Yacht owners and marinas ask us for a way to clean a moored hull without a diver or a lift-out. We make boat equipment, sell it by catalogue, and want a tethered, tracked hull cleaning robot, steered from the quay.

1. Volume: 200 a year. Our injection moulder takes pieces up to 400 mm long. Two fitters assemble everything with hand tools.
2. It must stay on glassfibre, wood, aluminium and steel hulls, on vertical sides and flat bottoms, and on outward curves down to 1.6 m radius.
3. It works in sea water to 5 m, to IP68. Every sealed housing is tried at 10 m.
4. It removes soft growth up to 3 mm thick, covers at least 1.3 square metres a minute, and keeps at least 0.4 litres of waste on board.
5. It fits a locker 500 x 500 mm and 350 mm high, tether aside.
6. It weighs at most 12 kg dry, drains by itself when lifted, and has a handle good for 250 N. In the water it hangs weightless.
7. It runs on our quay supply: 48 V DC, 200 W in steady work, tripping above 10 A. Cutting the supply must stop all motion and let go of the hull.
8. It takes our 20 m tether: 9 mm thick, ending in a 20 mm stainless grip with an M5 thread and a 20 mm six-pole plug. A pull of 1,200 N must not reach the plug.
9. It carries a camera looking ahead, with lights. Both are sealed 12 V units.
10. The user empties the waste without tools. A worn brush is changed on the quay with hand tools, without opening a sealed housing or disturbing the drive.

---

**What the hull asks for**

X points forward, Y left, Z away from the hull. The robot floats weightless, so holding on means pressing the tracks against the hull in any attitude. The hard loads are 1,200 N on the tether, 250 N on the handle and 100 kPa on the sealed housings at the 10 m trial.

**Holding on and moving water**

1. *Suction and a jet hold it.* Magnets fail on three of the four hull materials. Spare buoyancy of 55 N needs about 6 litres more foam and presses nothing against a vertical side. One impeller draws water from under the body and throws it out at the top. At an estimated 1.5 kPa under a soft skirt about 129 x 246 mm, suction gives 0.129 x 0.246 x 1,500 = 48 N. The jet is counted at a cautious 6 N.

2. *The impeller sits straight on its motor.* It is 72 mm across with 50 mm pitch. At 2,800 rpm the blades sweep 8.8 l/s, and the passages should let 4.5 l/s through at about 8 kPa. The estimated torque is 0.38 N m against 0.42 rated. The 8 mm shaft runs in two 608 bearings behind a twin-lip seal. The aluminium can sheds the motor's heat to the water.

3. *The same water carries the waste.* It enters through a flap in the base, passes a mesh bag, the chassis and the dome, then a slotted ring, the impeller and the grille. The flap closes when the pump stops. The bag holds 95 x 209 x 28 mm = 0.56 litres. A second flap in its roof lifts when the mesh clogs.

**Driving both ends of each track**

4. *One gearmotor a side, belted to the rear wheel.* Each gives 1.5 N m at 50 rpm. Direct drive would give 1.5 / 0.0432 = 35 N per track. That is little above the 27 N that each can grip with, and the brushes and rollers take their share. An 18 to 44 tooth belt gives 3.7 N m, 85 N per track and 0.093 m/s. Two tracks can pull 170 N, while the 54 N hold gives at most 54 N of grip at a friction of 1, so the tracks slip before the motors stall.

5. *The belts run inside the tracks.* A 13 mm lane divides each wheel's track teeth. The rubber track, moulded 8 mm short and stretched on, turns the front wheel. Steel eccentrics in the side plates move each axle end 1 mm either way to set the tension.

6. *The drive shaft carries an overhung pulley.* At the 4 N m peak the belt pulls 4 / 0.0143 = 280 N, 21 mm out from the bearing's middle. That bends the 10 mm seat to 280 x 21 / 98 = 60 MPa. In the flatted 8 mm pulley seat the torque gives about 0.9 x 4,000 / 4³ = 56 MPa of shear. Both stay under 316's yield, about 220 MPa, or 127 in shear; belt preload and fatigue are still to be worked out.

**Reaching the growth**

7. *Two bristle rollers lie ahead of the intake.* They reach 4 mm past the tracks. A belt from the front wheel, 44 to 12 teeth, turns them at 75 rpm without another motor or seal. Going forward, they sweep growth back toward the intake. Their hanger leaves an 18 mm strip between them. Left bare, it would ask for passes in pairs, 133 mm apart, that clean 417 mm: 0.417 / 2 x 0.093 x 60 = 1.16 m² a minute, short of the 1.3 asked. Two fixed rows of bristles on a block, screwed under the hanger, therefore brush the strip.

8. *The shaft draws out sideways.* Its flat runs from end to end, and the pulley is held by a boss on the chassis. With the bearing block taken off and one set screw loosened, the shaft comes out, the brush drops free and the belt stays in place.

9. *Rollers wipe at both ends.* Each half turns with its own track, so steering does not scrub one half against the other. At 110 mm across, their surface runs about a quarter faster than the tracks. The front rollers carry finned rubber brushes on their outer halves. A closed sleeve would come off only with belts and tracks, so each is slit lengthwise and held by two cable ties, where shorter fins at its ends make room.

**Keeping the sea out**

10. *One box holds both gearmotors and the board.* Motors inside the rear rollers would need two more housings and leads through the wet. The box is moulded in ASA, which stands sunlight. At the trial, a bare floor 90 mm wide and 3 mm thick would see 0.1 x 90² / (2 x 3²) = 45 MPa, close to ASA's strength. A wall therefore props it against the lid, and the two pressures meet in that wall. Its middle 92 mm stand only 22 mm high, for the leads; the floor there must be calculated.

11. *The lid is 5 mm aluminium.* It carries the pump and four sockets. All outside leads plug in from above.

**Shell, tether and lift**

12. *The dome is vacuum formed.* At 415 x 367 mm it is too long for the moulder's press. Clear polycarbonate lets the camera look out from inside.

13. *The tether pulls on a stainless tie.* This 5 mm plate runs from the grip to the chassis' rear wall. At the grip screw the section carries 1,200 / ((18 − 5.5) x 5) = 19 MPa in tension, and bending comes on top, since the grip hangs 13.1 mm off the tie's middle. A pull straight up acts 32.5 mm ahead of the tie's foot, and the dome steadies the grip 159 mm above it, so the dome takes about 1,200 x 32.5 / 159 = 245 N sideways. That leaves (1,200 x 13.1 − 245 x 42) x 6 / (12.5 x 5²) = 104 MPa of bending at the screw, 42 mm lower, and about 123 MPa in all. A 3 mm tie would see about 208 MPa of bending and 32 MPa of tension, which passes 316's yield of about 220 MPa.

14. *Foam sits high under the dome and in the rollers.* Two short rods are cut to length as the final trim.

**Making 200 a year**

- Moulded: chassis, motor box, wheels, discs and roller adapters. These carry many bosses or repeat four to eight times. Walls are about 3 mm, with draft.
- Pressed in rubber: tracks, finned brushes and skirt. Flaps are laser-cut from sheet.
- Sintered nylon: handle, grille, impeller, inlet ring and brush pulleys, whose shapes would need complicated tools.
- Routed polycarbonate: deck and side plates, flat with all holes from one side.
- Turned: shafts, axles and eccentrics in 316; pump can and caps in aluminium. Seal lands are ground and hard chromed.
- Bought: gearmotors, pump motor, bearings, seals, belts, drive pulleys, bristle rollers, fixed brush, cable ties, bag, camera, lamps and connectors.

**Leads**

- Power and data share one lid socket. Camera and lamps have one each.
- On the board, only leads with the same pin-out share a plug, so 48 V cannot reach a lamp.
- Leads under the lid have slack to be plugged in with it held 100 mm up.

**Order of assembly and service**

1. Build the pump on the lid, and the two drive units.
2. Screw the box with its board into the chassis. Push the drives in through the flanks, plug in the leads, close the lid and test for leaks.
3. Fit the brushes, deck, tie and floats.
4. Lay chassis and rollers in a cradle. Fit belts, tracks, discs and side plates, then set the tension.
5. Slip the dome onto the tether. Fit the inlet ring, tether, impeller, duct and dome, then the base.
6. Trim in salt water.

To empty the waste, undo four thumb screws and take off the base. One screw stands off the pattern, so the base goes back only one way.

**Check against the brief**

1. Volume and tooling: met. The longest injection moulding is the chassis, 347 mm over its side bosses. Hand assembly by two fitters: to be timed on the first units.
2. Holding: about 54 N, two thirds of it with a full bag, to be tested. Outward curves: the screw heads under the middle of the base are 10.8 mm up, or 9.8 mm with the eccentrics at full travel. They clear down to 173² / (2 x 9.8) = 1,530 mm where the hull curves one way only. At 1.6 m that leaves 0.4 mm for tolerances and the tracks' squeeze, so clearance isn't shown. Curved both ways, the hull rises (173² + 157²) / 3,200 = 17 mm and touches: missed. The base must sit higher, or the buyer say whether such hulls count. Grip there, with the sponges squeezed, is to be tested.
3. Depth: missed with the shaft seals now specified; the rest is to be tested. The propping wall should buckle at about 150 kPa, an estimate. Ordinary twin-lip seals bear about 50 kPa at most, less at the pump's speed, so pressure-rated ones must replace them.
4. Area: to be tested. Rollers and fixed rows together brush a width of 0.266 + 0.018 = 0.284 m, and 0.284 x 0.093 x 60 = 1.58 m² a minute. That counts on the fixed rows, whose cleaning and drag are to be tested; if they leave growth, 1.16 m² remains, a miss, and the drive must run an eighth faster. Waste: met, 0.56 litres. Removing 3 mm of growth: to be tested.
5. Size: met, 424 x 432 x 308 mm over rollers, axle screws, bristles and bend relief.
6. Mass: met at the design figure of 9.6 kg, to be confirmed on the scales. Drainage, handle load and trim: to be tested.
7. Power: about 195 W with the pump at 2.9 A, the track motors at 0.5 A each and 7 W for the 12 V units and the board; to be tested. The tether's loss comes on top: the 5 W left allow 0.3 ohm out and back, so the buyer must give its resistance. Short peaks of 8.7 A stay under the trip. Stop: met, since all drives and the pump lose their supply, and the skirt, open toward the brushes, keeps no suction.
8. Tether: the plug is out of the load path, so met there. The tie's bending and the dome's 245 N side load are to be tested. A slanting pull loads the dome more, with about 1,200 N along the hull: dome, screws and the wall behind the tie must be worked out for that, or the grip held by a metal guide.
9. Camera and lights: met, with one camera and two lamps facing ahead, all 12 V and IP68.
10. Emptying: met. Brush change: met. The bristle rollers come off with their shafts drawn, the fixed rows with one screw. With its two ties cut, a finned sleeve opens off in place: it is 18 mm thick over its fins, and the gap between tube and chassis is 157 − 37.5 − 100 = 19.5 mm. The ties' hold is to be tested.

Weak spots that stay open:
- The pump motor has only a tenth of torque in hand. Its current is read in the first tank test; if it is over the rating, the blades need less pitch.
- The running gear is rigid. Across a hollow hull, the bristles lose touch at the middle below about 199² / (2 x 4) = 4,950 mm radius.
- The 18 mm strip between the rollers is brushed only by bristles that stand still. Where they leave growth, it needs an overlapping pass.
- At full travel an eccentric also lifts its axle end by 1 mm.

design.py (build123d, millimetres) builds the pieces and their assembly, and ends with product, the parts list, where each made piece names the folder of its shop programs. Its other words: bodies: what moves as one, the first standing still; joins: how the copies of a body hold; joints: a tree, each at 0 in the pose drawn; couples: gears, screws, belts and cables; rolls: how it runs on the floor; cables: drawn only; order: each copy with the way it comes from, and how far; show: about six seconds of the product at work; along: threaded on before the wire is fixed; yearly: how many are made in a year; spec: the ratings, loads, sizes and flows of such a product; drives: what moves each axis. Part 1 of 3:

FILE: design.py
"""Tethered, tracked hull cleaning robot. X forward, Y to the left, Z away from the hull."""

import functools
import math

from build123d import *


UP = (Align.CENTER, Align.CENTER, Align.MIN)
DOWN = (Align.CENTER, Align.CENTER, Align.MAX)
RIGHT, LEFT = SIDES = (-1, 1)
WALL, RIB, DRAFT, FINE_DRAFT = 3, 2, 1, 0.6  # moulded pieces
PILOT_29, PILOT_42, PILOT_48 = 2.3, 3.4, 3.9  # holes for thread-forming screws
CLEAR_M3, CLEAR_M4, CLEAR_M5 = 3.4, 4.5, 5.5
WIDE_M4 = 5  # takes up the shrinkage between the far screws of a moulding
INSERT_M3, INSERT_M4, INSERT_LENGTH = 4.2, 5.4, 3.9  # holes for flanged inserts
BOSS_D = 8.5
RING_GROOVE, RING_DEPTH = 2.65, 1.5  # for O-rings of 2 mm cord
SEAT_D, PLASTIC_SEAT_D, SHAFT_GRIP = 22.01, 21.96, 0.005  # bearings 608 and 6900: pressed on their shafts (k5), they slide into metal seats (H7); pressed into plastic
SEAL_D, SEAL_WIDTH, SEAL_BACK_D, LAND_UNDER = 19, 7, 17, 0.1  # a seal's seat and the shoulder behind it; its land is ground under size and hard chromed, so a bearing passes over it
BUSH_SEAT_D = 11.97  # for a flanged bush 10 x 12

# Running gear
WHEELBASE, ROLLER_D = 314, 110
AXLE_X, AXLE_Z = WHEELBASE / 2, ROLLER_D / 2
CORNERS = [(x, side) for x in (AXLE_X, -AXLE_X) for side in SIDES]
WHEEL_TEETH, RUN_TEETH, LUGS = 32, 37, 44
PITCH = WHEELBASE / RUN_TEETH
PITCH_R = WHEEL_TEETH * PITCH / math.tau
WHEEL_R, BAND, TRACK_Y, TRACK_WIDTH = 42, 4, 173, 26
TRACK_CENTRES = WHEELBASE - 4  # the track is moulded short and stretched over the wheels
DRIVE_Z, BRUSH_X, BRUSH_Z = 77, 58, 31
# Two corded HTD 5M belts run inside each track: 475 long from the drive to the rear wheel, 350 long from the front wheel to the brush
BELT_PITCH, BELT_WIDTH, BELT_LINE, BELT_BACK, BELT_TOOTH, BELT_GROOVE = 5, 12, 0.57, 1.7, 3, (2.2, 3.4)  # groove: deep, wide
DRIVE_TEETH, RIM_TEETH, BRUSH_TEETH = 18, 44, 12
BELT_Y = TRACK_Y + (TRACK_WIDTH - BELT_WIDTH) / 2
LANE = (BELT_Y - 0.5, BELT_Y + BELT_WIDTH + 0.5)
WHEEL_Y, FLANGE_R, FLANGE_WIDTH, BARREL_R, WHEEL_SPIGOT = 160, 48, 12, 36.5, 63.8
WHEEL_WEB = LANE[0] - WHEEL_Y - WALL
DISC_Y, DISC_R, DISC_SCREW_R, DISC_SEAT = 200, 47, 21.5, -2
WHEEL_BEARING_Y, WHEEL_TUBE_D = 197, 9.5
KEY_SLOT = (10, 9.5)  # in the roller's adapter, for the drafted ends of the wheel's tubes: along the radius, across it
TUBE_Y, TUBE_D, TUBE_WALL, SLEEVE_LENGTH = 7, 75, 2.2, 76  # PVC pipe 75 x 2.2
SLEEVE_BORE = TUBE_D - 1  # stretched onto the tube
ADAPTER_HUB, CORE_D, CORE_BORE, CORE_LENGTH = 7, 71, 16, 104
FIN_ROWS, FINS_IN_ROW, FIN_SLEEVE = 24, 4, 2.5
STRAP_ROOM, STRAP_IN, STRAP_WIDTH = 9, 2, 4.8  # at each end of a finned brush: length without fins, the strap's distance from the end, its width
AXLE_D, JOURNAL_D, RUNNING_D, FLAT = 10, 8, 7.9, 1
PLATE_Y, SHEET = 206, 4
PLATE_OUT = PLATE_Y + SHEET
THROW, ECCENTRIC_D, ECCENTRIC_HEAD, ECCENTRIC_FLATS, ECCENTRIC_THICK, ECCENTRIC_BORE = 1, 12, 16, 13, 2, 8.1
ECCENTRIC_GRIP = 0.08  # its spigot is this much larger than its reamed seat in the side plate
AXLE_END, TOMMY_D = PLATE_OUT + ECCENTRIC_THICK - 0.6, 3
SPACERS = [(-78, 78), (78, 78), (0, 30)]
SPACER_Y, SPACER_D, SPACER_SOCKET, SPACER_RIB = 170, 13, 3.5, 36
BLOCK_D, BLOCK_THICK, BLOCK_SPIGOT, BLOCK_SCREW_X = 38, 3, 14, 12
END_PLAY, BOSS_END = 0.5, TRACK_Y - 0.5
PULLEY_Y, PULLEY_GRUB_Y, PULLEY_END, PULLEY_HUB = LANE[0] - 1, 197, 201, 20  # drive pulley
SPOOL_Y, SPOOL_D, SPOOL_FLANGE, SPOOL_NOSE = 161, 14, 22, 16  # brush pulley
HANGER_THICK, HANGER_SCREWS = 12, (66, 84)
STRIP_X, STRIP_Z, STRIP_THICK = 70, BRUSH_Z - 10, 5  # the fixed brush under the hanger: its screw, its top, its block
BRUSH_Y, BRUSH_END, BRUSH_SCREW_Y = 8, 156, 150

# Chassis and deck
CHASSIS_X, CHASSIS_Y, CHASSIS_FLANGE_X, FLOOR_Z, DECK_Z = 100, 163, 135, 17, 121
DECK_TOP = DECK_Z + SHEET
DECK_X, DECK_Y, DECK_CORNER = 179, 203, 8
TUNNEL_R, SHAFT_HOLE, SHAFT_BOSS, DRIVE_HOLE = 36, 15.2, 20.4, 68.4
ROOF_Z = BRUSH_Z + TUNNEL_R
FLANGE_SCREWS = [(x, y) for x in (125, -125) for y in (-145, -20, 20, 145)]
FLANK_SCREWS = [(x, y) for x in (42, -42) for y in (-166, 166)]
DECK_SCREWS = FLANGE_SCREWS + FLANK_SCREWS
DOME_SCREWS = [(x, y) for x in (168, -168) for y in (-194, 194)]
ANCHOR_WIDTH, ANCHOR_ENDS, ANCHOR_THICK, ANCHOR_BEND = 40, (-40, 0), 5, 5
TIE_LEAN, TIE_WIDTH, TIE_TAPER, TIE_SCREW = 10, 18, (8, 30), 118  # the anchor plate's upper part, which points at the tether's exit
ANCHOR_SCREWS = [(x, y) for x in (-10, 10) for y in (-13, -31)]
ANCHOR_PLANE = Plane((WALL - CHASSIS_X, 0, DECK_Z), x_dir=(0, 1, 0), z_dir=(math.cos(math.radians(FINE_DRAFT)), 0, math.sin(math.radians(FINE_DRAFT))))
TIE_PLANE = Plane(ANCHOR_PLANE.location * Pos(0, ANCHOR_ENDS[1], ANCHOR_THICK + ANCHOR_BEND) * Rot(TIE_LEAN, 0, 0) * Pos(0, 0, -ANCHOR_THICK - ANCHOR_BEND))
DRAIN_X, DRAIN_Z, DRAIN_SLOT, DRAIN_PITCH, DRAIN_SLOTS = -61, 34, (9, 24), 12, 5  # in each flank
DRAIN_FLAP, DRAIN_FLAP_Z, DRAIN_SCREWS = (66, 39), 38, [(-20, 18), (20, 18)]  # screws from the middle of the slots
HATCH = (-88, 10, 106)  # rear, front, half width
BASE_SCREWS = [(-84, -137), (-76, 137), (6, -137), (6, 137)]  # one stands off the pattern, so the base goes on one way only
BASE_X, BASE_Y, BASE_Z, BASE_THICK = (-95, 18), 146, 13, 3
SUCTION_ROOT, SUCTION_MOUTH = (-94, 17, 114, 12), 75  # suction skirt: rear, front, half width, corner
SUCTION_TOP = [(-9, BASE_Z), (1, BASE_Z), (9, 2.1), (13.4, 5.6)]  # its section, outward from the root and up from the hull: flange, lip and toe
SUCTION_UNDER = [(-9, BASE_Z - 1.5), (0.2, BASE_Z - 1.5), (8.5, 1), (9.3, 1), (14, 4.8)]
BAG_HEIGHT, RELIEF_WINDOW, RELIEF_FLAP = 29, (-84, -73, 90), (-86, -66, 94)
INTAKE = (-28, -2, 6, 96)  # rear, front, inner and outer end
FLAP_X, FLAP_Y, FLAP_THICK = (-48, 3), 100, 1.5
FLAP_SCREWS = [(-41, y) for y in (-80, 0, 80)]

# Motor box
BOX_X, BOX_Y, BOX_CORNER, BOX_Z, RIM_Z = (-72, 31), 134, 12, 50, 110
RIM, RIM_THICK, LID_THICK = 11, 4, 5
LID_TOP = RIM_Z + LID_THICK
CORD, CORD_AT, CORD_GROOVE, CORD_DEPTH = 2.5, 0.5, 3.3, 1.9
FEET, FOOT_Z, TOWER_D = [(x, y) for x in (-58, 6) for y in (-120, 120)], 38, 16
PORT_Y, PORT_D, PORT_SCREW_R = 158, 45, 29.5
SPINE_X, SPINE_THICK, SPINE_Y, SPINE_LOW = -19, 3.2, (54, 112), 75  # a wall that props the floor against the lid; the leads cross its low middle
BULKHEADS, BULKHEAD_THREAD = [(-58, y) for y in (-33, -11, 11, 33)], (12, 1.5)  # bulkhead sockets M12 x 1.5
BULKHEAD_GROOVE, BULKHEAD_TAIL, BULKHEAD_NOSE, LID_PLUG_TOP = 1.15, 8, (14, 15), 32  # groove for O-ring 12 x 1.5
BOARD_X, BOARD_Y, BOARD_Z, BOARD_THICK, BOARD_CORNER, BOARD_HOLE = (-66, -22), 115, 61, 1.6, 3, 3.2
BOARD_SCREWS = [(-61, -110), (-27, -110), (-61, 110), (-27, 110), (-44, -24), (-44, 34)]
VH, XH, PH = 3.96, 2.5, 2  # the pitches of these JST series
HEADERS = {VH: (4, 8.5), XH: (5, 5.8), PH: (3.9, 4.5)}  # length beyond the end pins, width
SOCKETS = {  # x, y, ways, pitch. Only sockets with the same pin-out take the same plug
    "supply": (-58, -33, 2, VH), "right lamp": (-58, -11, 2, XH), "left lamp": (-58, 33, 2, XH),
    "right motor": (-29, -36, 3, XH), "left motor": (-29, 46, 3, XH), "pump": (-29, 82, 3, VH),
    "camera": (-58, 11, 4, XH), "data": (-58, -52, 4, PH), "hall": (-29, 22, 5, XH)}
PLUG_TOP = BOARD_Z + BOARD_THICK + 16

# Track drives
MOTOR_Y, MOTOR_D, MOTOR_LENGTH, MOTOR_FLANGE, MOTOR_SCREW_R, MOTOR_SHAFT = 136, 32, 86, 3, 19, 16
DRIVE_BEARING_Y, CAP_RING_Y, CAP_D, CAP_FLANGE, CAP_END = 162, 151, 67, 4, 177
DRIVE_SEAL_Y = CAP_END - 0.5 - SEAL_WIDTH
SOCKET_Y, SOCKET_D, GRUB_Y = 139, 16, 145

# Pump
CAN_D, CAN_BORE, CAN_FLOOR, CAN_TOP, CAN_SPIGOT = 84, 68, 123, 160, 30
CAN_SCREW_R, CAP_SCREW_R, CAP_SCREWS, LID_RING_D = 22, 38, 6, 64
WIRE_HOLES, WIRE_HOLE_D = [(-24, 0), (0, 24)], 7
STATOR_Z, STATOR_HEIGHT, STATOR_BORE = 128, 24, 38
PUMP_CAP_Z, PUMP_FLANGE, NECK_D, NECK_TOP, TOP_BEARING_Z = 154, 4, 58, 173, 156
PUMP_SHAFT_Z, IMPELLER_Z, IMPELLER_HEIGHT, IMPELLER_D, IMPELLER_BORE = CAN_FLOOR - 7, 202, 20, 72, 6
IMPELLER_PITCH, BLADE_WRAP, IMPELLER_DROP = 50, 90, 6  # each blade winds through this angle, and the hub reaches this far below the shaft's shoulder
PUMP_SEAL_Z, WAVE_HEIGHT = NECK_TOP - SEAL_WIDTH, 1
PUMP_CLIPS, PUMP_GROOVE, PUMP_CLIP_ROOT, PUMP_FLAT = (CAN_FLOOR, TOP_BEARING_Z - 1.05), 0.75, 6, 0.9  # grooves for DIN 6799 6
DUCT_D, DUCT_WALL = 80, 3
RING_Z, RING_FLOOR, RING_SLOTS, PLATFORM_Z, PLATFORM_TOP, PLATFORM_R = 172, 176, 20, 212, 215, 55
CAMERA_SCREW, CAMERA_LEAD = (53, 0), (64, 0)
LAMP_Y, LAMP_SCREW_X, LAMP_LEAD_X = 46, 62, 48
TETHER_X, TETHER_D, CONNECTOR_Z, LUG_Y, LUG_THICK = -62, 9, 222, -52, 7
GRIP_D, GRIP_Z, BOOT_D, BOOT_R, BOOT_ANGLE, PLUG_WAIST = 20, (252, 283), 12, 30, 35, 18  # grip and plug of the tether
LEAD_D, PIGTAIL_D, JOINT_AT, JOINT_LEAN = 5, 3, (-100, -147, 174), 20

# Floats
FLOAT_Z, FLOAT_D, FLOAT_Y, FLOAT_SLICE, FLOAT_SLICES = 177, 65, 160, 28, 4
FLOAT_LENGTH = FLOAT_SLICE * FLOAT_SLICES
TRIM_X, TRIM_D, TRIM_LENGTH = 48, 40, 83
BRACKET_Y, BRACKET_THICK, BRACKET_BEND, BRACKET_TOP, BRACKET_TOE = 164, 3, 3, 175, 184
BRACKET_X, PRONG, TINE, TINE_END = 80, (8, 31), (9, 21), 54
BRACKET_SCREW_X, BRACKET_SCREW_Y = 72, 177

# Dome. Rows: z, rear, front, half width, corner radius
DOME_WALL, LIP_Z, DOME_TOP, SLOPE = 2.6, 117, 282, 55
DOME_FLANGE_Z = DECK_TOP + DOME_WALL
OUTLET_D, GRILLE_D, GRILLE_SCREW_R, GROMMET_HOLE = 75, 94, 43.5, 24
HANDLE_Z, HANDLE_SCREW_Y = 168, 86


def slope_x(z):
    """The dome's flat front at height z."""
    return 169 - (z - 128) / math.tan(math.radians(SLOPE))


SKIRT = [(122, -168, slope_x(122), 191, 28), (146, -157, slope_x(146), 188, 30), (170, -143, slope_x(170), 183, 33),
         (193, -128, slope_x(193), 177, 36), (216, -109, slope_x(216), 168, 40)]
SHOULDER = [SKIRT[-1], (221, -102, 99, 160, 41), (225, -92, 87, 148, 42), (228, -80, 72, 132, 42)]
CROWN = [(208, -110, 97, 150, 70), (230, -105, 91, 138, 68), (250, -98, 83, 119, 64), (268, -88, 72, 91, 58), (DOME_TOP, -76, 54, 56, 48)]
EARS = [(208, -96, 79, 153, 30), (232, -93, 73, 144, 28), (249, -90, 63, 132, 26), (258, -86, 50, 120, 24)]
# Handle. Rows: along it, out from the dome, half width, half thickness
HANDLE = [(0, 52, 12.5, 9), (36, 51, 12.5, 9), (68, 44, 13.5, 10), (86, 24, 16, 12), (83, -10, 17, 15)]
HANDLE_PLANE = Plane((slope_x(HANDLE_Z), 0, HANDLE_Z), x_dir=(0, 1, 0), z_dir=(math.sin(math.radians(SLOPE)), 0, math.cos(math.radians(SLOPE))))

# Turned profiles as diameter and z
DRIVE_CAP_OUTSIDE = [(PORT_D - 2.2, MOTOR_Y), (PORT_D - 0.2, MOTOR_Y + 2), (PORT_D - 0.2, PORT_Y), (CAP_D - 1, PORT_Y), (CAP_D, PORT_Y + 0.5),
                     (CAP_D, PORT_Y + CAP_FLANGE - 0.5), (CAP_D - 1, PORT_Y + CAP_FLANGE), (28, PORT_Y + CAP_FLANGE), (28, CAP_END - 1), (26, CAP_END)]
DRIVE_CAP_BORE = [(23, MOTOR_Y), (SEAT_D, MOTOR_Y + 0.5), (SEAT_D, DRIVE_BEARING_Y + 6), (SEAL_BACK_D, DRIVE_BEARING_Y + 6)]  # seat for bearing 6900
DRIVE_SEAL_SEAT = [(SEAL_D + 0.6, CAP_END), (SEAL_D, CAP_END - 0.8), (SEAL_D, DRIVE_SEAL_Y), (SEAL_BACK_D, DRIVE_SEAL_Y)]  # for seal 10 x 19 x 7
CAN_OUTSIDE = [(CAN_SPIGOT - 1.1, LID_TOP - 3), (CAN_SPIGOT - 0.1, LID_TOP - 2.5), (CAN_SPIGOT - 0.1, LID_TOP), (CAN_D - 1, LID_TOP),
               (CAN_D, LID_TOP + 0.5), (CAN_D, CAN_TOP - 0.5), (CAN_D - 1, CAN_TOP)]
CAN_INSIDE = [(16, LID_TOP - 3), (16, PUMP_SHAFT_Z), (SEAT_D, PUMP_SHAFT_Z), (SEAT_D, CAN_FLOOR - 0.5), (23, CAN_FLOOR), (62, CAN_FLOOR),
              (62, STATOR_Z), (CAN_BORE, STATOR_Z), (CAN_BORE, CAN_TOP - 1), (CAN_BORE + 1, CAN_TOP)]  # seat for bearing 608
PUMP_CAP_OUTSIDE = [(CAN_BORE - 1.05, PUMP_CAP_Z), (CAN_BORE - 0.05, PUMP_CAP_Z + 0.5), (CAN_BORE - 0.05, CAN_TOP), (CAN_D - 1, CAN_TOP), (CAN_D, CAN_TOP + 0.5),
                    (CAN_D, CAN_TOP + PUMP_FLANGE - 0.5), (CAN_D - 1, CAN_TOP + PUMP_FLANGE), (NECK_D, CAN_TOP + PUMP_FLANGE), (NECK_D, NECK_TOP - 0.5), (NECK_D - 1, NECK_TOP)]
PUMP_CAP_BORE = [(23, PUMP_CAP_Z), (SEAT_D, PUMP_CAP_Z + 0.5), (SEAT_D, TOP_BEARING_Z + 7 + WAVE_HEIGHT), (SEAL_BACK_D, TOP_BEARING_Z + 7 + WAVE_HEIGHT)]  # seat for bearing 608 and its wave spring
PUMP_SEAL_SEAT = [(SEAL_D + 0.6, NECK_TOP), (SEAL_D, NECK_TOP - 0.8), (SEAL_D, PUMP_SEAL_Z), (SEAL_BACK_D, PUMP_SEAL_Z)]  # for seal 8 x 19 x 7
PUMP_RING_Z, PUMP_RING_ROOT, CAP_RING_ROOT = PUMP_CAP_Z + 2.6, CAN_BORE - 2 * RING_DEPTH - 0.1, PORT_D - 2 * RING_DEPTH - 0.1
AXLE_TIP = [(AXLE_D, WHEEL_BEARING_Y - 0.4), (AXLE_D - 0.8, WHEEL_BEARING_Y), (JOURNAL_D, WHEEL_BEARING_Y), (JOURNAL_D, AXLE_END - 0.5), (JOURNAL_D - 1, AXLE_END)]
AXLE_TAP = 15
DRIVE_SEAT_D, DRIVE_LAND_D, DRIVE_STEP_Y, PULLEY_SEAT_D = AXLE_D + SHAFT_GRIP, AXLE_D - LAND_UNDER, DRIVE_BEARING_Y + 6, JOURNAL_D - 0.03
DRIVE_SHAFT = [(SOCKET_D - 1, SOCKET_Y), (SOCKET_D, SOCKET_Y + 0.5), (SOCKET_D, DRIVE_BEARING_Y - 2), (13, DRIVE_BEARING_Y - 0.5), (13, DRIVE_BEARING_Y),
               (DRIVE_SEAT_D, DRIVE_BEARING_Y), (DRIVE_SEAT_D, DRIVE_STEP_Y), (DRIVE_LAND_D, DRIVE_STEP_Y + 0.3), (DRIVE_LAND_D, PULLEY_Y - 1.2),
               (DRIVE_LAND_D - 0.9, PULLEY_Y), (PULLEY_SEAT_D, PULLEY_Y), (PULLEY_SEAT_D, PULLEY_END - 0.5), (PULLEY_SEAT_D - 1, PULLEY_END)]
SOCKET_DEPTH = 15
BRUSH_SHAFT_INNER = [(RUNNING_D - 1, 0.5), (RUNNING_D, 1), (RUNNING_D, HANGER_THICK / 2 + 0.5), (AXLE_D - 1, HANGER_THICK / 2 + 0.5), (AXLE_D, HANGER_THICK / 2 + 1)]
BRUSH_SHAFT_OUTER = [(AXLE_D, PLATE_Y - END_PLAY - 0.5), (AXLE_D - 1, PLATE_Y - END_PLAY), (RUNNING_D, PLATE_Y - END_PLAY),
                     (RUNNING_D, PLATE_OUT + BLOCK_THICK - 0.5), (RUNNING_D - 1, PLATE_OUT + BLOCK_THICK)]
PUMP_SHAFT_D, STUD_D, STUD_Z, PUMP_SHAFT_TOP = JOURNAL_D + SHAFT_GRIP, 4, IMPELLER_Z + IMPELLER_HEIGHT + 0.3, 230  # the nut clamps on steel, not on the impeller
STUD_ROOT, STUD_RELIEF, PUMP_LAND_D, PUMP_STEP_Z = 3, 1.3, JOURNAL_D - LAND_UNDER, TOP_BEARING_Z + 7
PUMP_SHAFT = [(JOURNAL_D - 1, PUMP_SHAFT_Z), (PUMP_SHAFT_D, PUMP_SHAFT_Z + 0.5), (PUMP_SHAFT_D, PUMP_STEP_Z), (PUMP_LAND_D, PUMP_STEP_Z + 0.3),
              (PUMP_LAND_D, IMPELLER_Z - 1), (PUMP_LAND_D - 0.6, IMPELLER_Z), (IMPELLER_BORE, IMPELLER_Z),
              (IMPELLER_BORE, STUD_Z - 0.2), (IMPELLER_BORE - 0.4, STUD_Z), (STUD_D, STUD_Z), (STUD_D, PUMP_SHAFT_TOP - 0.5), (STUD_D - 1, PUMP_SHAFT_TOP)]
BLOCK = [(BLOCK_SPIGOT - 1.1, PLATE_Y), (BLOCK_SPIGOT - 0.1, PLATE_Y + 0.5), (BLOCK_SPIGOT - 0.1, PLATE_OUT), (BLOCK_D, PLATE_OUT),
         (BLOCK_D, PLATE_OUT + BLOCK_THICK - 1), (BLOCK_D - 2, PLATE_OUT + BLOCK_THICK)]
DISC_BORE = [(d, WHEEL_BEARING_Y - DISC_Y + z) for d, z in ((22.8, 0), (PLASTIC_SEAT_D, 0.4), (PLASTIC_SEAT_D, 7), (19, 7), (19, 8.2))]  # seat for bearing 608
COLLAR_D, COLLAR_BORE, COLLAR_LENGTH = 12, 8.1, PLATE_Y - WHEEL_BEARING_Y - 7
SPACER_BORE, SPACER_SOCKET_D = 5.2, 10.5
ECCENTRIC = [(ECCENTRIC_D - 0.6, 0), (ECCENTRIC_D + ECCENTRIC_GRIP, 0.3), (ECCENTRIC_D + ECCENTRIC_GRIP, SHEET), (ECCENTRIC_HEAD, SHEET), (ECCENTRIC_HEAD, SHEET + ECCENTRIC_THICK)]


def lean(height, angle=DRAFT):
    return abs(height) * math.tan(math.radians(angle))


def circle_of(radius, count, start=0.0):
    """Evenly spaced places round the origin."""
    return [(radius * math.cos(a), radius * math.sin(a)) for a in (math.radians(start + 360 * k / count) for k in range(count))]


def at_height(places, z):
    return [(x, y, z) for x, y in places]


def post(d, height, angle=FINE_DRAFT, mode=Mode.ADD):
    """A drafted boss or core pin, d across at its root; a negative height hangs down."""
    root, tip = d / 2, d / 2 - lean(height, angle)
    return Cone(root, tip, height, align=UP, mode=mode) if height > 0 else Cone(tip, root, -height, align=DOWN, mode=mode)


def half_section(points):
    """The sketch of a turned piece, from diameters and heights."""
    with BuildSketch(Plane.XZ) as sketch:
        Polygon(*[(d / 2, z) for d, z in points], align=None)
    return sketch.sketch


def solid_section(points):
    return half_section([(0, points[0][1]), *points, (0, points[-1][1])])


def ring_section(inner, outer, z0, z1):
    return half_section([(inner, z0), (outer, z0), (outer, z1), (inner, z1)])


def pad(z, x0, x1, half_y, radius, grow=0.0):
    """A level rounded rectangle about the centre plane."""
    with BuildSketch(Plane.XY.offset(z)) as sketch:
        with Locations(((x0 + x1) / 2, 0)):
            RectangleRounded(x1 - x0 + 2 * grow, 2 * (half_y + grow), radius + grow)
    return sketch.sketch


def hanging(sketch):
    """The sketch's face, turned so that it extrudes downward."""
    return -sketch.face()


def rib(length, height, thick=RIB):
    """A drafted rib along X; a negative height hangs down."""
    with BuildPart() as part:
        with BuildSketch() as root:
            Rectangle(length, thick)
        extrude(root.sketch if height > 0 else hanging(root.sketch), amount=abs(height), taper=FINE_DRAFT)
    return part.part


def d_section(d, flat, z=0.0):
    """A round with a flat on its +Y side."""
    with BuildSketch(Plane.XY.offset(z)) as sketch:
        Circle(d / 2)
        with Locations((0, d - flat)):
            Rectangle(d, d, mode=Mode.SUBTRACT)
    return sketch.sketch


def outboard(side, y, x=0.0, z=0.0, spin=0.0):
    """A place on one side, with Z pointing out and Y up before the spin."""
    return Location(Plane((x, side * y, z), x_dir=(-side, 0, 0), z_dir=(0, side, 0))) * Rot(0, 0, spin)


# ---------------------------------------------------------------- dome

def inside_rows(rows, flat_top):
    """The rows one wall further in."""
    result = []
    for k, (z, x0, x1, half_y, radius) in enumerate(rows):
        low, high = rows[max(k - 1, 0)], rows[min(k + 1, len(rows) - 1)]
        slopes = [math.atan2(high[0] - low[0], abs(high[i] - low[i])) for i in (1, 2, 3)]
        drop = DOME_WALL * (1 if flat_top and high is rows[k] else sum(map(math.cos, slopes)) / 3)
        rear, front, side = [(DOME_WALL - drop * math.cos(s)) / math.sin(s) for s in slopes]
        result.append((z - drop, x0 + rear, x1 - front, half_y - side, radius - (rear + front + 2 * side) / 4))
    return result


@functools.cache
def dome_body(inside=False):
    """The solid that the dome's outer or inner face bounds."""
    stages = [SKIRT, SHOULDER, CROWN, EARS]
    if inside:
        stages = [inside_rows(rows, rows is not SKIRT) for rows in stages]
        stages[1][0] = stages[0][-1]
    wall = 0 if inside else DOME_WALL
    with BuildPart() as part:
        extrude(pad(LIP_Z - 6, -DECK_X, DECK_X, DECK_Y, DECK_CORNER, wall + 2.4), amount=DECK_TOP + wall - LIP_Z + 6, taper=5)
        fillet(part.edges().group_by(Axis.Z)[-1], 1 + wall)
        for rows in stages:
            loft([pad(*row) for row in rows])
    return part.part


def make_dome():
    with BuildPart() as part:
        add(dome_body())
        add(dome_body(inside=True), mode=Mode.SUBTRACT)
        split(bisect_by=Plane.XY.offset(LIP_Z))
        with Locations((0, 0, DOME_TOP)):
            Cylinder(OUTLET_D / 2, 10, mode=Mode.SUBTRACT)
            with Locations((TETHER_X, 0)):
                Cylinder(GROMMET_HOLE / 2, 10, mode=Mode.SUBTRACT)
            with PolarLocations(GRILLE_SCREW_R, 3):
                Cylinder(CLEAR_M3 / 2, 10, mode=Mode.SUBTRACT)
        with Locations(*at_height(DOME_SCREWS, DECK_TOP)):
            Cylinder(CLEAR_M4 / 2, 10, mode=Mode.SUBTRACT)
        with Locations(*[HANDLE_PLANE.location * Pos(side * HANDLE_SCREW_Y, 0) for side in SIDES]):
            Cylinder(CLEAR_M5 / 2, 10, mode=Mode.SUBTRACT)
    return part.part


def handle_body(less=0.0):
    """Ovals on a fan of planes from one foot to the other."""
    rows = [(-x, *rest) for x, *rest in HANDLE[:0:-1]] + HANDLE
    with BuildPart() as part:
        for x, z, half_width, half_thick in rows:
            with BuildSketch(Plane((x, 0, z), x_dir=(0, 1, 0), z_dir=(z + 40, 0, -x))):
                Ellipse(half_width - less, half_thick - less)
        with BuildLine():
            Spline(*[(x, 0, z) for x, z, *_ in rows])
        sweep(multisection=True)
    return part.part


def make_handle():
    feet = [(side * HANDLE_SCREW_Y, 0) for side in SIDES]
    with BuildPart() as room:
        add(handle_body(less=2.5))
        split(bisect_by=Plane.XY.offset(4))
        with Locations(*feet):
            Cylinder(6, 13, align=UP, mode=Mode.SUBTRACT)
    with BuildPart() as seams:
        with Locations(*[Location((side * 79, 0, 34), (0, side * 50, 0)) for side in SIDES]):
            Cylinder(10.5, 16, align=UP)
            Cylinder(9.3, 16, align=UP, mode=Mode.SUBTRACT)
        add(handle_body(less=1), mode=Mode.SUBTRACT)
    with BuildPart() as part:
        add(handle_body())
        split(bisect_by=Plane.XY)
        add(seams.part, mode=Mode.SUBTRACT)
        add(room.part, mode=Mode.SUBTRACT)
        with Locations(*feet):
            Cylinder(2.98, 11, align=UP, mode=Mode.SUBTRACT)  # for an M5 insert
            with Locations((0, -10), (0, 10)):
                Cylinder(2.25, 6, align=UP, mode=Mode.SUBTRACT)  # the powder is shaken out here
    return part.part


def make_grille():
    mouth, spigot = DUCT_D - 2 * DUCT_WALL - 6, DUCT_D - 2 * DUCT_WALL - 1.5
    with BuildPart() as part:
        revolve(half_section([(mouth, -10), (spigot - 1.5, -10), (spigot, -9), (spigot, 0), (GRILLE_D, 0), (GRILLE_D, 8), (mouth + 10, 8), (mouth + 8, 9), (mouth, 9)]))
        fillet(part.edges().filter_by(GeomType.CIRCLE).filter_by_position(Axis.Z, 7.5, 8.5).sort_by(SortBy.RADIUS)[-1], 2.5)
        with BuildSketch(Plane.XY.offset(3)):
            with GridLocations(0, 10.5, 1, 6):
                Rectangle(GRILLE_D, 3.5)
            Rectangle(3, GRILLE_D)
            Circle(mouth / 2 + 1, mode=Mode.INTERSECT)
        extrude(amount=6)
        with PolarLocations(GRILLE_SCREW_R, 3):
            Cylinder(PILOT_29 / 2, 7, align=UP, mode=Mode.SUBTRACT)
    return part.part


# ---------------------------------------------------------------- chassis

def tunnel(grow=0.0):
    """The brush tunnel, open below and running out at both sides."""
    r = TUNNEL_R + grow
    front = CHASSIS_X - WALL - 0.8 if grow == 0 else CHASSIS_X + 10
    with BuildPart() as part:
        with BuildSketch(Plane.XZ):
            with BuildLine():
                CenterArc((BRUSH_X, BRUSH_Z), r, 90, 88)
                knee = (BRUSH_X + r * math.cos(math.radians(178)), BRUSH_Z + r * math.sin(math.radians(178)))
                Polyline(knee, (knee[0] - lean(knee[1], 2), 0), (front + lean(BRUSH_Z + r, FINE_DRAFT), 0), (front, BRUSH_Z + r), (BRUSH_X, BRUSH_Z + r))
            make_face()
        extrude(amount=CHASSIS_Y + 10, both=True)
    return part.part


def chassis_room(grow=0.0):
    """The room inside the chassis walls, above the floor and the tunnel."""
    x, y, deep = CHASSIS_X - WALL + grow, CHASSIS_Y - WALL + grow, DECK_Z - FLOOR_Z - WALL + grow
    with BuildPart() as part:
        extrude(hanging(pad(DECK_Z, -x, x, y, 3)), amount=deep, taper=FINE_DRAFT)
        fillet(part.edges().group_by(Axis.Z)[0], 1.5)
        add(tunnel(WALL - grow), mode=Mode.SUBTRACT)
    return part.part


def brush_bay():
    """The tunnel between the chassis' flanks."""
    with BuildPart() as part:
        with BuildSketch(Plane.XY.offset(FLOOR_Z)):
            Rectangle(4 * CHASSIS_X, 2 * (CHASSIS_Y - WALL))
        extrude(amount=DECK_Z, taper=FINE_DRAFT)
        add(tunnel(), mode=Mode.INTERSECT)
    return part.part


def chassis_moulding():
    flange_z, foot_x, floor_top = DECK_Z - WALL, CHASSIS_X - lean(DECK_Z - FLOOR_Z, FINE_DRAFT), FLOOR_Z + WALL
    rib_high = SPACER_Y - END_PLAY - CHASSIS_Y
    with BuildPart() as gusset:  # under the flanges
        add(rib(25, -21))
        split(bisect_by=Plane((0, 0, -13), z_dir=(-2, 0, 3)))
    with BuildPart() as lug:  # on the flanks
        with BuildSketch():
            Rectangle(BOSS_D, 28)
        extrude(amount=FLANK_SCREWS[-1][1] + BOSS_D / 2 - CHASSIS_Y, taper=DRAFT)
        fillet(lug.edges().group_by(Axis.Z)[-1].filter_by(Axis.Y), 3.8)
        split(bisect_by=Plane.XZ)
    with BuildPart() as drain:  # slots narrow enough to bear their flap against the suction
        with BuildSketch() as slots:
            with GridLocations(DRAIN_PITCH, 0, DRAIN_SLOTS, 1):
                RectangleRounded(*DRAIN_SLOT, 2)
            with Locations(*DRAIN_SCREWS):
                Circle(CLEAR_M4 / 2)
        extrude([-face for face in slots.faces()], amount=WALL + 1.5, taper=DRAFT)
    with BuildPart() as part:
        with BuildSketch(Plane.XZ):
            Polygon((-foot_x, FLOOR_Z), (foot_x, FLOOR_Z), (CHASSIS_X, DECK_Z), (-CHASSIS_X, DECK_Z), align=None)
            with Locations((0, DECK_Z - WALL / 2)):
                Rectangle(2 * CHASSIS_FLANGE_X, WALL)
        extrude(amount=CHASSIS_Y, both=True)
        with Locations((CHASSIS_X, 0, FLOOR_Z)):  # the front wall ends higher than the floor
            Box(20, 2 * (CHASSIS_Y - WALL) - 1, 20, mode=Mode.SUBTRACT)
        with Locations(*at_height(FLANGE_SCREWS, flange_z)):
            post(BOSS_D, -11)
        with Locations(*[outboard(math.copysign(1, y), CHASSIS_Y, x, DECK_Z) for x, y in FLANK_SCREWS]):
            add(lug.part)
        with Locations(*[Rot(0, 0, angle) * Pos(CHASSIS_X + 10.5, y, flange_z) for angle in (0, 180) for y in (-145, -82, -20, 20, 82, 145)]):
            add(gusset.part)
        add(chassis_room(), mode=Mode.SUBTRACT)
        add(brush_bay(), mode=Mode.SUBTRACT)
        extrude(pad(FLOOR_Z, *HATCH, 8), amount=WALL, mode=Mode.SUBTRACT)
        with Locations(*at_height(FEET, floor_top)):  # towers that carry the motor box
            post(TOWER_D, FOOT_Z - floor_top, DRAFT)
        with Locations(*at_height(FEET, FLOOR_Z)):
            post(TOWER_D - 5, FOOT_Z - WALL - FLOOR_Z, DRAFT, Mode.SUBTRACT)
            Cylinder(WIDE_M4 / 2, FOOT_Z, align=UP, mode=Mode.SUBTRACT)
        with Locations(*at_height(BASE_SCREWS, BASE_Z + BASE_THICK)):
            post(10.5, 12.5)
            Cylinder(2.48, 10, align=UP, mode=Mode.SUBTRACT)  # for an M4 insert
        with Locations(*at_height(DECK_SCREWS, DECK_Z)):
            post(PILOT_42, -12.6, mode=Mode.SUBTRACT)
        with Locations(*[(x, 0, ROOF_Z) for x in HANGER_SCREWS]):
            Cylinder(CLEAR_M4 / 2, WALL, align=UP, mode=Mode.SUBTRACT)
        for side in SIDES:
            for x, z in SPACERS:
                with Locations(outboard(side, CHASSIS_Y, x, z)):
                    post(SPACER_SOCKET_D - 0.1, SPACER_Y + SPACER_SOCKET - CHASSIS_Y)
                    add(rib(SPACER_RIB, rib_high))
                    add(rib(min(SPACER_RIB, 2 * (z - FLOOR_Z - RIB)), rib_high), rotation=(0, 0, 90))
            with Locations(*[outboard(side, SPACER_Y + SPACER_SOCKET, x, z) for x, z in SPACERS]):
                post(PILOT_48, -16, mode=Mode.SUBTRACT)
            with Locations(outboard(side, CHASSIS_Y, BRUSH_X, BRUSH_Z)):  # holds the brush's pulley while its shaft is out
                post(SHAFT_BOSS, BOSS_END - CHASSIS_Y)
            with Locations(outboard(side, BOSS_END, BRUSH_X, BRUSH_Z)):
                post(SHAFT_HOLE, -15, mode=Mode.SUBTRACT)
            with Locations(outboard(side, CHASSIS_Y, 0, DRIVE_Z)):  # the drive unit goes in here, and its cap fills the hole
                post(DRIVE_HOLE, -5, DRAFT, Mode.SUBTRACT)
            with Locations(outboard(side, CHASSIS_Y, DRAIN_X, DRAIN_Z)):
                add(drain.part, mode=Mode.SUBTRACT)
    return part.part


def make_chassis():
    with BuildPart() as part:
        add(chassis_moulding())
        with Locations(*[ANCHOR_PLANE.location * Pos(x, y) for x, y in ANCHOR_SCREWS]):
            Cylinder(CLEAR_M4 / 2, 3 * WALL, mode=Mode.SUBTRACT)
    return part.part


def tie_outline():
    """The anchor plate above its bend."""
    half = [(ANCHOR_WIDTH / 2, 0), (ANCHOR_WIDTH / 2, TIE_TAPER[0]), (TIE_WIDTH / 2, TIE_TAPER[1]), (TIE_WIDTH / 2, TIE_SCREW + TIE_WIDTH / 2)]
    with BuildSketch() as sketch:
        Polygon(*half, *[(-x, y) for x, y in half[::-1]], align=None)
        fillet(sketch.vertices().filter_by_position(Axis.Y, 1, TIE_SCREW + TIE_WIDTH), 8)
        with Locations((0, TIE_SCREW)):
            Circle(CLEAR_M5 / 2, mode=Mode.SUBTRACT)
    return sketch.sketch


def anchor_outline():
    """The anchor plate below its bend."""
    with BuildSketch() as sketch:
        with Locations((0, sum(ANCHOR_ENDS) / 2)):
            Rectangle(ANCHOR_WIDTH, ANCHOR_ENDS[1] - ANCHOR_ENDS[0])
        fillet(sketch.vertices().group_by(Axis.Y)[0], 4)
    return sketch.sketch


def make_anchor_plate():
    """A tie from the tether's grip to the chassis' rear wall. It takes the pull, 1200 N at most, so that the dome only guides the grip."""
    with BuildPart() as part:
        extrude(anchor_outline(), amount=ANCHOR_THICK)
        revolve(part.faces().sort_by(Axis.Y)[-1], Axis((0, ANCHOR_ENDS[1], ANCHOR_THICK + ANCHOR_BEND), (1, 0, 0)), TIE_LEAN)
        with BuildSketch(ANCHOR_PLANE.location.inverse() * TIE_PLANE.location):
            add(tie_outline())
        extrude(amount=ANCHOR_THICK)
        with Locations(*ANCHOR_SCREWS):
            Cylinder(2, ANCHOR_THICK, align=UP, mode=Mode.SUBTRACT)  # M4
    return part.part


def make_deck():
    with BuildPart() as part:
        with BuildSketch():
            RectangleRounded(2 * DECK_X, 2 * DECK_Y, DECK_CORNER)
            with BuildSketch(mode=Mode.SUBTRACT) as window:  # round the pump, and the water's way up at the front
                Polygon((-72, -46), (42, -46), (42, -100), (96, -100), (96, 100), (42, 100), (42, 46), (-72, 46), align=None)
                fillet(window.vertices(), 8)
            with Locations((-89, 0)):
                RectangleRounded(18, 300, 6, mode=Mode.SUBTRACT)
        extrude(amount=SHEET)
        for d, places in deck_holes().items():
            with Locations(*places):
                Cylinder(d / 2, SHEET, align=UP, mode=Mode.SUBTRACT)
    return part.part


BRACKET_SCREWS = [(x, side * BRACKET_SCREW_Y) for side in SIDES for x in (-BRACKET_SCREW_X, BRACKET_SCREW_X)]


def deck_holes():
    return {WIDE_M4: DECK_SCREWS, INSERT_M4: DOME_SCREWS + BRACKET_SCREWS}


def make_drain_flap():
    """The suction holds it shut."""
    with BuildPart() as part:
        with BuildSketch():
            with Locations((0, DRAIN_FLAP_Z - DRAIN_Z)):
                RectangleRounded(*DRAIN_FLAP, 4)
            with Locations(*DRAIN_SCREWS):
                Circle(CLEAR_M4 / 2, mode=Mode.SUBTRACT)
        extrude(amount=FLAP_THICK)
    return part.part


def make_relief_flap():
    """Sewn over a window in the bag's roof along its front edge. It lifts as the mesh clogs, so a full bag leaves the robot two thirds of its hold."""
    with BuildPart() as part:
        extrude(pad(0, *RELIEF_FLAP, 4), amount=FLAP_THICK)
    return part.part


def make_base_plate():
    with BuildPart() as part:
        with BuildSketch():
            add(pad(0, *BASE_X, BASE_Y, 8))
            with Locations(*[(sum(INTAKE[:2]) / 2, side * sum(INTAKE[2:]) / 2) for side in SIDES]):
                RectangleRounded(INTAKE[1] - INTAKE[0], INTAKE[3] - INTAKE[2], 6, mode=Mode.SUBTRACT)
            with Locations(*BASE_SCREWS):
                Circle(WIDE_M4 / 2, mode=Mode.SUBTRACT)
            with Locations(*FLAP_SCREWS):
                Circle(CLEAR_M4 / 2, mode=Mode.SUBTRACT)
        extrude(amount=BASE_THICK)
    return part.part


def skirt_ring(section):
    """A section, given outward from the skirt's root and up from the hull, swept all round."""
    front = SUCTION_ROOT[1]
    with BuildPart() as part:
        with BuildSketch(Plane.XZ):
            Polygon(*[(front + out, z) for out, z in section], align=None)
        sweep(path=pad(BASE_Z, *SUCTION_ROOT).wire())
    return part.part


def make_suction_skirt():
    """A soft lip round the intake, open toward the brushes. It folds up to the base plate on a bilge, and its toe rides over fittings.
    At 4.5 litres a second, 1.5 kPa under it and the jet press the robot on with about 55 N."""
    with BuildPart() as part:
        add(skirt_ring(SUCTION_UNDER + SUCTION_TOP[::-1]))
        with Locations((SUCTION_ROOT[1], 0)):
            Box(40, 2 * SUCTION_MOUTH, BASE_Z + 1, align=UP, mode=Mode.SUBTRACT)
    return part.part


def make_intake_flap():
    """Lifts with the flow and keeps the waste in the bag when the pump stops."""
    with BuildPart() as part:
        with BuildSketch():
            add(pad(0, *FLAP_X, FLAP_Y, 4))
            with Locations(*FLAP_SCREWS):
                Circle(CLEAR_M4 / 2, mode=Mode.SUBTRACT)
        extrude(amount=FLAP_THICK)
    return part.part


# ---------------------------------------------------------------- running gear

def on_track(count, offset=0.0):
    """Places on the track's inner face, evenly spaced along its pitch line, with Y pointing outward."""
    half = TRACK_CENTRES + math.pi * PITCH_R
    places = []
    for k in range(count):
        turned, s = divmod((k + offset) * 2 * half / count + TRACK_CENTRES / 2, half)
        angle = math.degrees(max(s - TRACK_CENTRES, 0) / PITCH_R)
        places.append(Rot(0, 0, 180 * turned) * Pos(min(s, TRACK_CENTRES) - TRACK_CENTRES / 2, 0) * Rot(0, 0, -angle) * Pos(0, WHEEL_R))
    return places


def make_track():
    """85 Shore A, so that its stretch gives 11 N in each run; it passes on 16 N to the front roller and the brush.
    Drawn at its moulded length, so it lies into both wheels by that stretch."""
    lug_tip = AXLE_Z - WHEEL_R
    with BuildPart() as part:
        with BuildSketch():
            SlotCenterToCenter(TRACK_CENTRES, 2 * (WHEEL_R + BAND))
            SlotCenterToCenter(TRACK_CENTRES, 2 * WHEEL_R, mode=Mode.SUBTRACT)
            with Locations(*on_track(LUGS, 0.5)):
                Polygon((-4.6, BAND - 1), (4.6, BAND - 1), (1.8, lug_tip), (-1.8, lug_tip), align=None)
            with Locations(*on_track(2 * RUN_TEETH + WHEEL_TEETH)):
                Polygon((-1.1, -2.5), (1.1, -2.5), (2, 0.5), (-2, 0.5), align=None)
        extrude(amount=TRACK_WIDTH)
    return part.part


def track_teeth(z, deep):
    """The outline of a rim whose grooves are wider than the track's ribs."""
    with BuildSketch(Plane.XY.offset(z)) as sketch:
        Circle(WHEEL_R)
        with PolarLocations(WHEEL_R, WHEEL_TEETH, start_angle=180 / WHEEL_TEETH):
            Polygon((-deep, -1.6), (-2.8, -1.6), (0.5, -2.8), (0.5, 2.8), (-2.8, 1.6), (-deep, 1.6), align=None, mode=Mode.SUBTRACT)
    return sketch.sketch


def pulley_r(teeth):
    """The outside radius of an HTD 5M pulley."""
    return teeth * BELT_PITCH / math.tau - BELT_LINE


def belt_teeth(teeth, z):
    with BuildSketch(Plane.XY.offset(z)) as sketch:
        Circle(pulley_r(teeth))
        with PolarLocations(pulley_r(teeth), teeth):
            SlotOverall(2 * BELT_GROOVE[0], BELT_GROOVE[1], mode=Mode.SUBTRACT)
    return sketch.sketch


def make_wheel():
    """From the inside out: the track's flange, its inner rim, the belt's pulley, and a spigot for the disc."""
    width, web_top, lane = DISC_Y - WHEEL_Y, WHEEL_WEB + WALL, LANE[1] - LANE[0]
    with BuildPart() as part:
        post(2 * FLANGE_R, FLANGE_WIDTH, DRAFT)
        fillet(part.edges().group_by(Axis.Z)[-1], 2)
        extrude(track_teeth(FLANGE_WIDTH, 3.3), amount=web_top - FLANGE_WIDTH, taper=FINE_DRAFT)
        extrude(belt_teeth(RIM_TEETH, web_top), amount=lane, taper=FINE_DRAFT)
        with Locations((0, 0, web_top + lane)):
            post(WHEEL_SPIGOT, width - web_top - lane)
        post(2 * FLANGE_R - 5, FLANGE_WIDTH - 2.5, DRAFT, Mode.SUBTRACT)
        post(2 * BARREL_R, WHEEL_WEB, mode=Mode.SUBTRACT)
        with Locations((0, 0, width)):
            post(WHEEL_SPIGOT - 4.6, web_top - width, mode=Mode.SUBTRACT)
        fillet([edge for edge in part.edges().filter_by(GeomType.CIRCLE).filter_by_position(Axis.Z, WHEEL_WEB - 0.1, web_top + 0.1) if edge.is_closed], 1)
        screws = circle_of(DISC_SCREW_R, 4)
        with Locations(*at_height(screws, WHEEL_WEB)):  # these tubes key into the roller's adapter
            post(WHEEL_TUBE_D, 0.5 - WHEEL_WEB)
        with Locations(*at_height(screws, web_top)):
            post(WHEEL_TUBE_D, width + DISC_SEAT - WALL - web_top)
        with Locations((0, 0, web_top)):  # the hub's end holds the bearing in the disc
            post(21, WHEEL_BEARING_Y - WHEEL_Y - web_top)
        with Locations((0, 0, WHEEL_BEARING_Y - WHEEL_Y)):
            post(15.5, -22, mode=Mode.SUBTRACT)
        with Locations((0, 0, WHEEL_WEB)):
            with PolarLocations(31, 4):
                add(rib(12, -10))
            with PolarLocations(23, 4, start_angle=45):
                Cylinder(3, WALL, align=UP, mode=Mode.SUBTRACT)  # drains
        with Locations(*at_height(screws, WHEEL_WEB)):
            Cone(CLEAR_M4 / 2 + lean(WHEEL_WEB, FINE_DRAFT), CLEAR_M4 / 2, WHEEL_WEB, align=DOWN, mode=Mode.SUBTRACT)
            Cone(CLEAR_M4 / 2, CLEAR_M4 / 2 + lean(20, FINE_DRAFT), 20, align=UP, mode=Mode.SUBTRACT)
    return part.part

def make_wheel_disc():
    """A dished disc; behind it the track's outer rim, which centres on the wheel and keeps the belt in its lane."""
    rim, deep = WALL + 0.8, DISC_Y - LANE[1]
    with BuildPart() as part:
        revolve(half_section([(27, DISC_BORE[0][1]), (27.2, 0), (2 * DISC_R, 0), (2 * DISC_R, rim), (2 * DISC_R - 9, rim), (2 * DISC_R - 13, WALL), (30, WALL),
                              (27, DISC_BORE[-1][1]), *DISC_BORE[::-1]]))
        fillet(part.edges().filter_by(GeomType.CIRCLE).filter_by_position(Axis.Z, 2, 4).sort_by(SortBy.RADIUS)[-1], 2)
        with BuildPart():
            extrude(hanging(track_teeth(0, 7)), amount=deep, taper=FINE_DRAFT)
            with Locations((0, 0, -deep)):
                post(WHEEL_SPIGOT + 0.3, deep, mode=Mode.SUBTRACT)
        with PolarLocations(DISC_SCREW_R, 4):
            post(13, DISC_SEAT - WALL, DRAFT)
            Cylinder(CLEAR_M4 / 2, 12, mode=Mode.SUBTRACT)
        with Locations(*at_height(circle_of(DISC_SCREW_R, 4), WALL)):
            post(8.8, DISC_SEAT - WALL, DRAFT, Mode.SUBTRACT)
        with PolarLocations(27, 4, start_angle=45):
            Cylinder(1.25, 12, mode=Mode.SUBTRACT)
    return part.part


def make_roller_adapter():
    """Plugs each end of a roller tube."""
    plug = TUBE_D - 2 * TUBE_WALL - 0.1
    with BuildPart() as part:
        Cylinder(TUBE_D / 2, WALL, align=UP)
        post(plug, -12)
        chamfer(part.edges().group_by(Axis.Z)[0], 0.8)
        with Locations((0, 0, -12)):
            post(plug - 5, 12, mode=Mode.SUBTRACT)
        post(17, -ADAPTER_HUB)
        with PolarLocations(20, 4, start_angle=45):
            add(rib(27, -6))
        with PolarLocations(DISC_SCREW_R, 4):
            post(BOSS_D, -14)
            post(13, -1.5)
        with BuildSketch(Plane.XY.offset(WALL)):  # radial slots centre the wheel and take its torque, however the two mouldings shrink
            with PolarLocations(DISC_SCREW_R, 4):
                SlotOverall(*KEY_SLOT)
        extrude(amount=-1.5, mode=Mode.SUBTRACT)
        with Locations(*at_height(circle_of(DISC_SCREW_R, 4), WALL)):
            post(PILOT_42, -15.5, mode=Mode.SUBTRACT)
        Cylinder(BUSH_SEAT_D / 2, 2 * ADAPTER_HUB, mode=Mode.SUBTRACT)
        with PolarLocations(27, 4, start_angle=22.5):
            Cylinder(2.5, 10, mode=Mode.SUBTRACT)  # the roller floods and drains here
    return part.part


def tube(outside, inside, length):
    with BuildPart() as part:
        with BuildSketch():
            Circle(outside / 2)
            Circle(inside / 2, mode=Mode.SUBTRACT)
        extrude(amount=length)
    return part.part


def make_roller_tube():
    return tube(TUBE_D, TUBE_D - 2 * TUBE_WALL, 2 * SLEEVE_LENGTH)


def make_roller_core():
    """Closed-cell foam in each roller; with the floats it trims the robot to hang weightless in sea water."""
    return tube(CORE_D, CORE_BORE, CORE_LENGTH)


def make_sponge_sleeve():
    return tube(ROLLER_D, SLEEVE_BORE, SLEEVE_LENGTH)


def make_finned_brush():
    """Slit lengthwise, so that it opens off its roller in place. Shorter fins at both ends make room for its straps."""
    root, step = TUBE_D / 2 + FIN_SLEEVE, SLEEVE_LENGTH / FINS_IN_ROW
    fin, short, places, ends = ROLLER_D / 2 - root + 0.8, step - 1.5 - STRAP_ROOM, [], []
    for row in range(FIN_ROWS):
        skewed, turn = row % 2, Rot(0, 0, 360 * row / FIN_ROWS)
        for k in range(1, FINS_IN_ROW - 1 + skewed):
            places.append(turn * Pos(root - 1, 0, (k + 0.5 * (1 - skewed)) * step) * Rot(skewed * 16 * (-1) ** k, 0, 0))
        if not skewed:
            ends += [turn * Pos(root - 1, 0, z) for z in (STRAP_ROOM + short / 2, SLEEVE_LENGTH - STRAP_ROOM - short / 2)]
    with BuildPart() as part:
        add(tube(2 * root, SLEEVE_BORE, SLEEVE_LENGTH))
        with Locations(*places):
            Box(fin, 1.8, step - 3, align=(Align.MIN, Align.CENTER, Align.CENTER))
        with Locations(*ends):
            Box(fin, 1.8, short, align=(Align.MIN, Align.CENTER, Align.CENTER))
        with Locations(Rot(0, 0, 180 / FIN_ROWS)):  # the slit, between two rows
            Box(2 * root, 1, SLEEVE_LENGTH, align=(Align.MIN, Align.CENTER, Align.MIN), mode=Mode.SUBTRACT)
    return part.part


def make_brush_pulley():
    """Its hub lies in the chassis' boss and its nose behind the side plate, so it stays put while the shaft is drawn out."""
    flange_y, end = BOSS_END + END_PLAY, PLATE_Y - END_PLAY
    with BuildPart() as part:
        revolve(solid_section([(SPOOL_D - 1, SPOOL_Y), (SPOOL_D, SPOOL_Y + 0.5), (SPOOL_D, flange_y), (SPOOL_FLANGE, flange_y), (SPOOL_FLANGE, LANE[0] - 0.5), (SPOOL_FLANGE - 3, LANE[0])]))
        extrude(belt_teeth(BRUSH_TEETH, LANE[0]), amount=LANE[1] - LANE[0])
        revolve(solid_section([(SPOOL_NOSE, LANE[1]), (SPOOL_NOSE, end)]))
        extrude(d_section(AXLE_D + 0.3, FLAT, SPOOL_Y), amount=end - SPOOL_Y, mode=Mode.SUBTRACT)
        with Locations((0, 0, end)):
            Cone(AXLE_D / 2 - FLAT, AXLE_D / 2 + 1, 2, align=DOWN, mode=Mode.SUBTRACT)
    return part.part


def make_eccentric():
    """Carries an axle's end in the side plate and takes its screw's clamp, steel on steel. Turned by its flats, it moves the axle up to 1 mm
    either way to tension belt and track."""
    with BuildPart() as part:
        revolve(solid_section(ECCENTRIC))
        Box(ECCENTRIC_FLATS, 2 * ECCENTRIC_HEAD, 2 * SHEET, align=UP, mode=Mode.INTERSECT)
        with Locations((0, -THROW)):
            Cylinder(ECCENTRIC_BORE / 2, 2 * SHEET, align=UP, mode=Mode.SUBTRACT)
    return part.part


def side_plate_holes():
    return {ECCENTRIC_D: [(x, AXLE_Z + THROW) for x in (-AXLE_X, AXLE_X)], CLEAR_M5: SPACERS, BLOCK_SPIGOT: [(BRUSH_X, BRUSH_Z)],
            INSERT_M3: [(BRUSH_X + x, BRUSH_Z) for x in (-BLOCK_SCREW_X, BLOCK_SCREW_X)]}


def make_side_plate():
    half = [(14, 79), (44, 79), (57, 103), (79, 103), (179, 73), (179, 35), (125, 29)]
    with BuildPart() as part:
        with BuildSketch() as outline:
            Polygon(*[(-x, z) for x, z in half], *half[::-1], align=None)
            fillet([v for v in outline.vertices() if abs(v.X) > AXLE_X], 20)
            fillet([v for v in outline.vertices() if 40 < abs(v.X) < AXLE_X - 10], 9)
            with Locations(SPACERS[2], (0, DRIVE_Z)):
                Circle(11)
            with Locations((BRUSH_X, BRUSH_Z)):
                Circle(BLOCK_D / 2 - 1)
            fillet([v for v in outline.vertices() if abs(v.X) < 12 and abs(v.Y - 79) < 0.1 or -12 < v.X < 85 and abs(v.Y - 29) < 0.1], 4)
            for d, places in side_plate_holes().items():
                with Locations(*places):
                    Circle(d / 2, mode=Mode.SUBTRACT)
        extrude(amount=SHEET)
    return part.part


def make_spacer():
    end = PLATE_Y - SPACER_Y
    with BuildPart() as part:
        revolve(half_section([(SPACER_SOCKET_D, 0), (SPACER_D, 0), (SPACER_D, end), (SPACER_BORE, end), (SPACER_BORE, SPACER_SOCKET), (SPACER_SOCKET_D, SPACER_SOCKET)]))
    return part.part


def make_axle():
    with BuildPart() as part:
        revolve(solid_section([(d, -z) for d, z in AXLE_TIP[::-1]] + AXLE_TIP))
        with Locations((0, 0, AXLE_END - AXLE_TAP / 2), (0, 0, AXLE_TAP / 2 - AXLE_END)):
            Cylinder(2.5, AXLE_TAP, mode=Mode.SUBTRACT)  # M5
        Cylinder(TOMMY_D / 2, 2 * AXLE_D, rotation=(90, 0, 0), mode=Mode.SUBTRACT)  # a pin between the rollers holds it while its screws are turned
    return part.part


def make_axle_collar():
    return tube(COLLAR_D, COLLAR_BORE, COLLAR_LENGTH)


def make_brush_shaft():
    """Its flat runs from end to end, so that it draws out through pulley and side plate to free the brush."""
    with BuildPart() as part:
        revolve(solid_section(BRUSH_SHAFT_INNER + BRUSH_SHAFT_OUTER))
        with Locations((0, AXLE_D - FLAT, 0)):
            Box(AXLE_D, AXLE_D, PLATE_OUT, align=UP, mode=Mode.SUBTRACT)
    return part.part


def make_brush_block():
    with BuildPart() as part:
        revolve(half_section([*BLOCK, (JOURNAL_D, BLOCK[-1][1]), (JOURNAL_D, PLATE_Y)]))
        with Locations((-BLOCK_SCREW_X, 0, PLATE_OUT), (BLOCK_SCREW_X, 0, PLATE_OUT)):
            Cylinder(CLEAR_M3 / 2, BLOCK_THICK, align=UP, mode=Mode.SUBTRACT)
    return part.part


HANGER_PILOT = 15


def make_brush_hanger():
    """Carries the inner ends of both brush shafts, and the fixed brush below."""
    with BuildPart() as part:
        with BuildSketch() as outline:
            Polygon((-10, STRIP_Z - BRUSH_Z), (31, STRIP_Z - BRUSH_Z), (31, TUNNEL_R), (0, TUNNEL_R), (-10, 24), align=None)
            fillet(outline.vertices().filter_by_position(Axis.Y, -11, 30), 8)
            Circle(JOURNAL_D / 2, mode=Mode.SUBTRACT)
        extrude(amount=HANGER_THICK)
        with Locations(*[Location((x - BRUSH_X, TUNNEL_R, HANGER_THICK / 2), (90, 0, 0)) for x in HANGER_SCREWS],
                       Location((STRIP_X - BRUSH_X, STRIP_Z - BRUSH_Z, HANGER_THICK / 2), (-90, 0, 0))):
            Cylinder(PILOT_42 / 2, HANGER_PILOT, align=UP, mode=Mode.SUBTRACT)
    return part.part


# ---------------------------------------------------------------- motor box

def lid_screws():
    """x, y, and the direction from the wall to each screw."""
    out = RIM - 4.5
    corner = (BOX_CORNER + out) / math.sqrt(2)
    rows = [(x + end * out, y, 90 - 90 * end) for x, end in zip(BOX_X, (-1, 1)) for y in (-90, -45, 45, 90)]
    rows += [(x - end * (BOX_CORNER - corner), side * (BOX_Y - BOX_CORNER + corner), side * (90 - 45 * end)) for x, end in zip(BOX_X, (-1, 1)) for side in SIDES]
    return rows + [(-34, side * (BOX_Y + out), 90 * side) for side in SIDES]


LID_SCREWS = [(x, y) for x, y, _ in lid_screws()]


def box_plan(z, grow):
    return pad(z, *BOX_X, BOX_Y, BOX_CORNER, grow)


def box_body(less=0.0):
    """The motor box's tub, hollowed at the front to pass over the brush tunnel."""
    with BuildPart() as part:
        extrude(hanging(box_plan(RIM_Z, -less)), amount=RIM_Z - BOX_Z - less, taper=DRAFT)
        fillet(part.edges().group_by(Axis.Z)[0], WALL + 1 - less)
        with Locations(Location((BRUSH_X, 0, BRUSH_Z), (90, 0, 0))):
            Cylinder(TUNNEL_R + WALL + 1.2 + less, 3 * BOX_Y, mode=Mode.SUBTRACT)
    return part.part
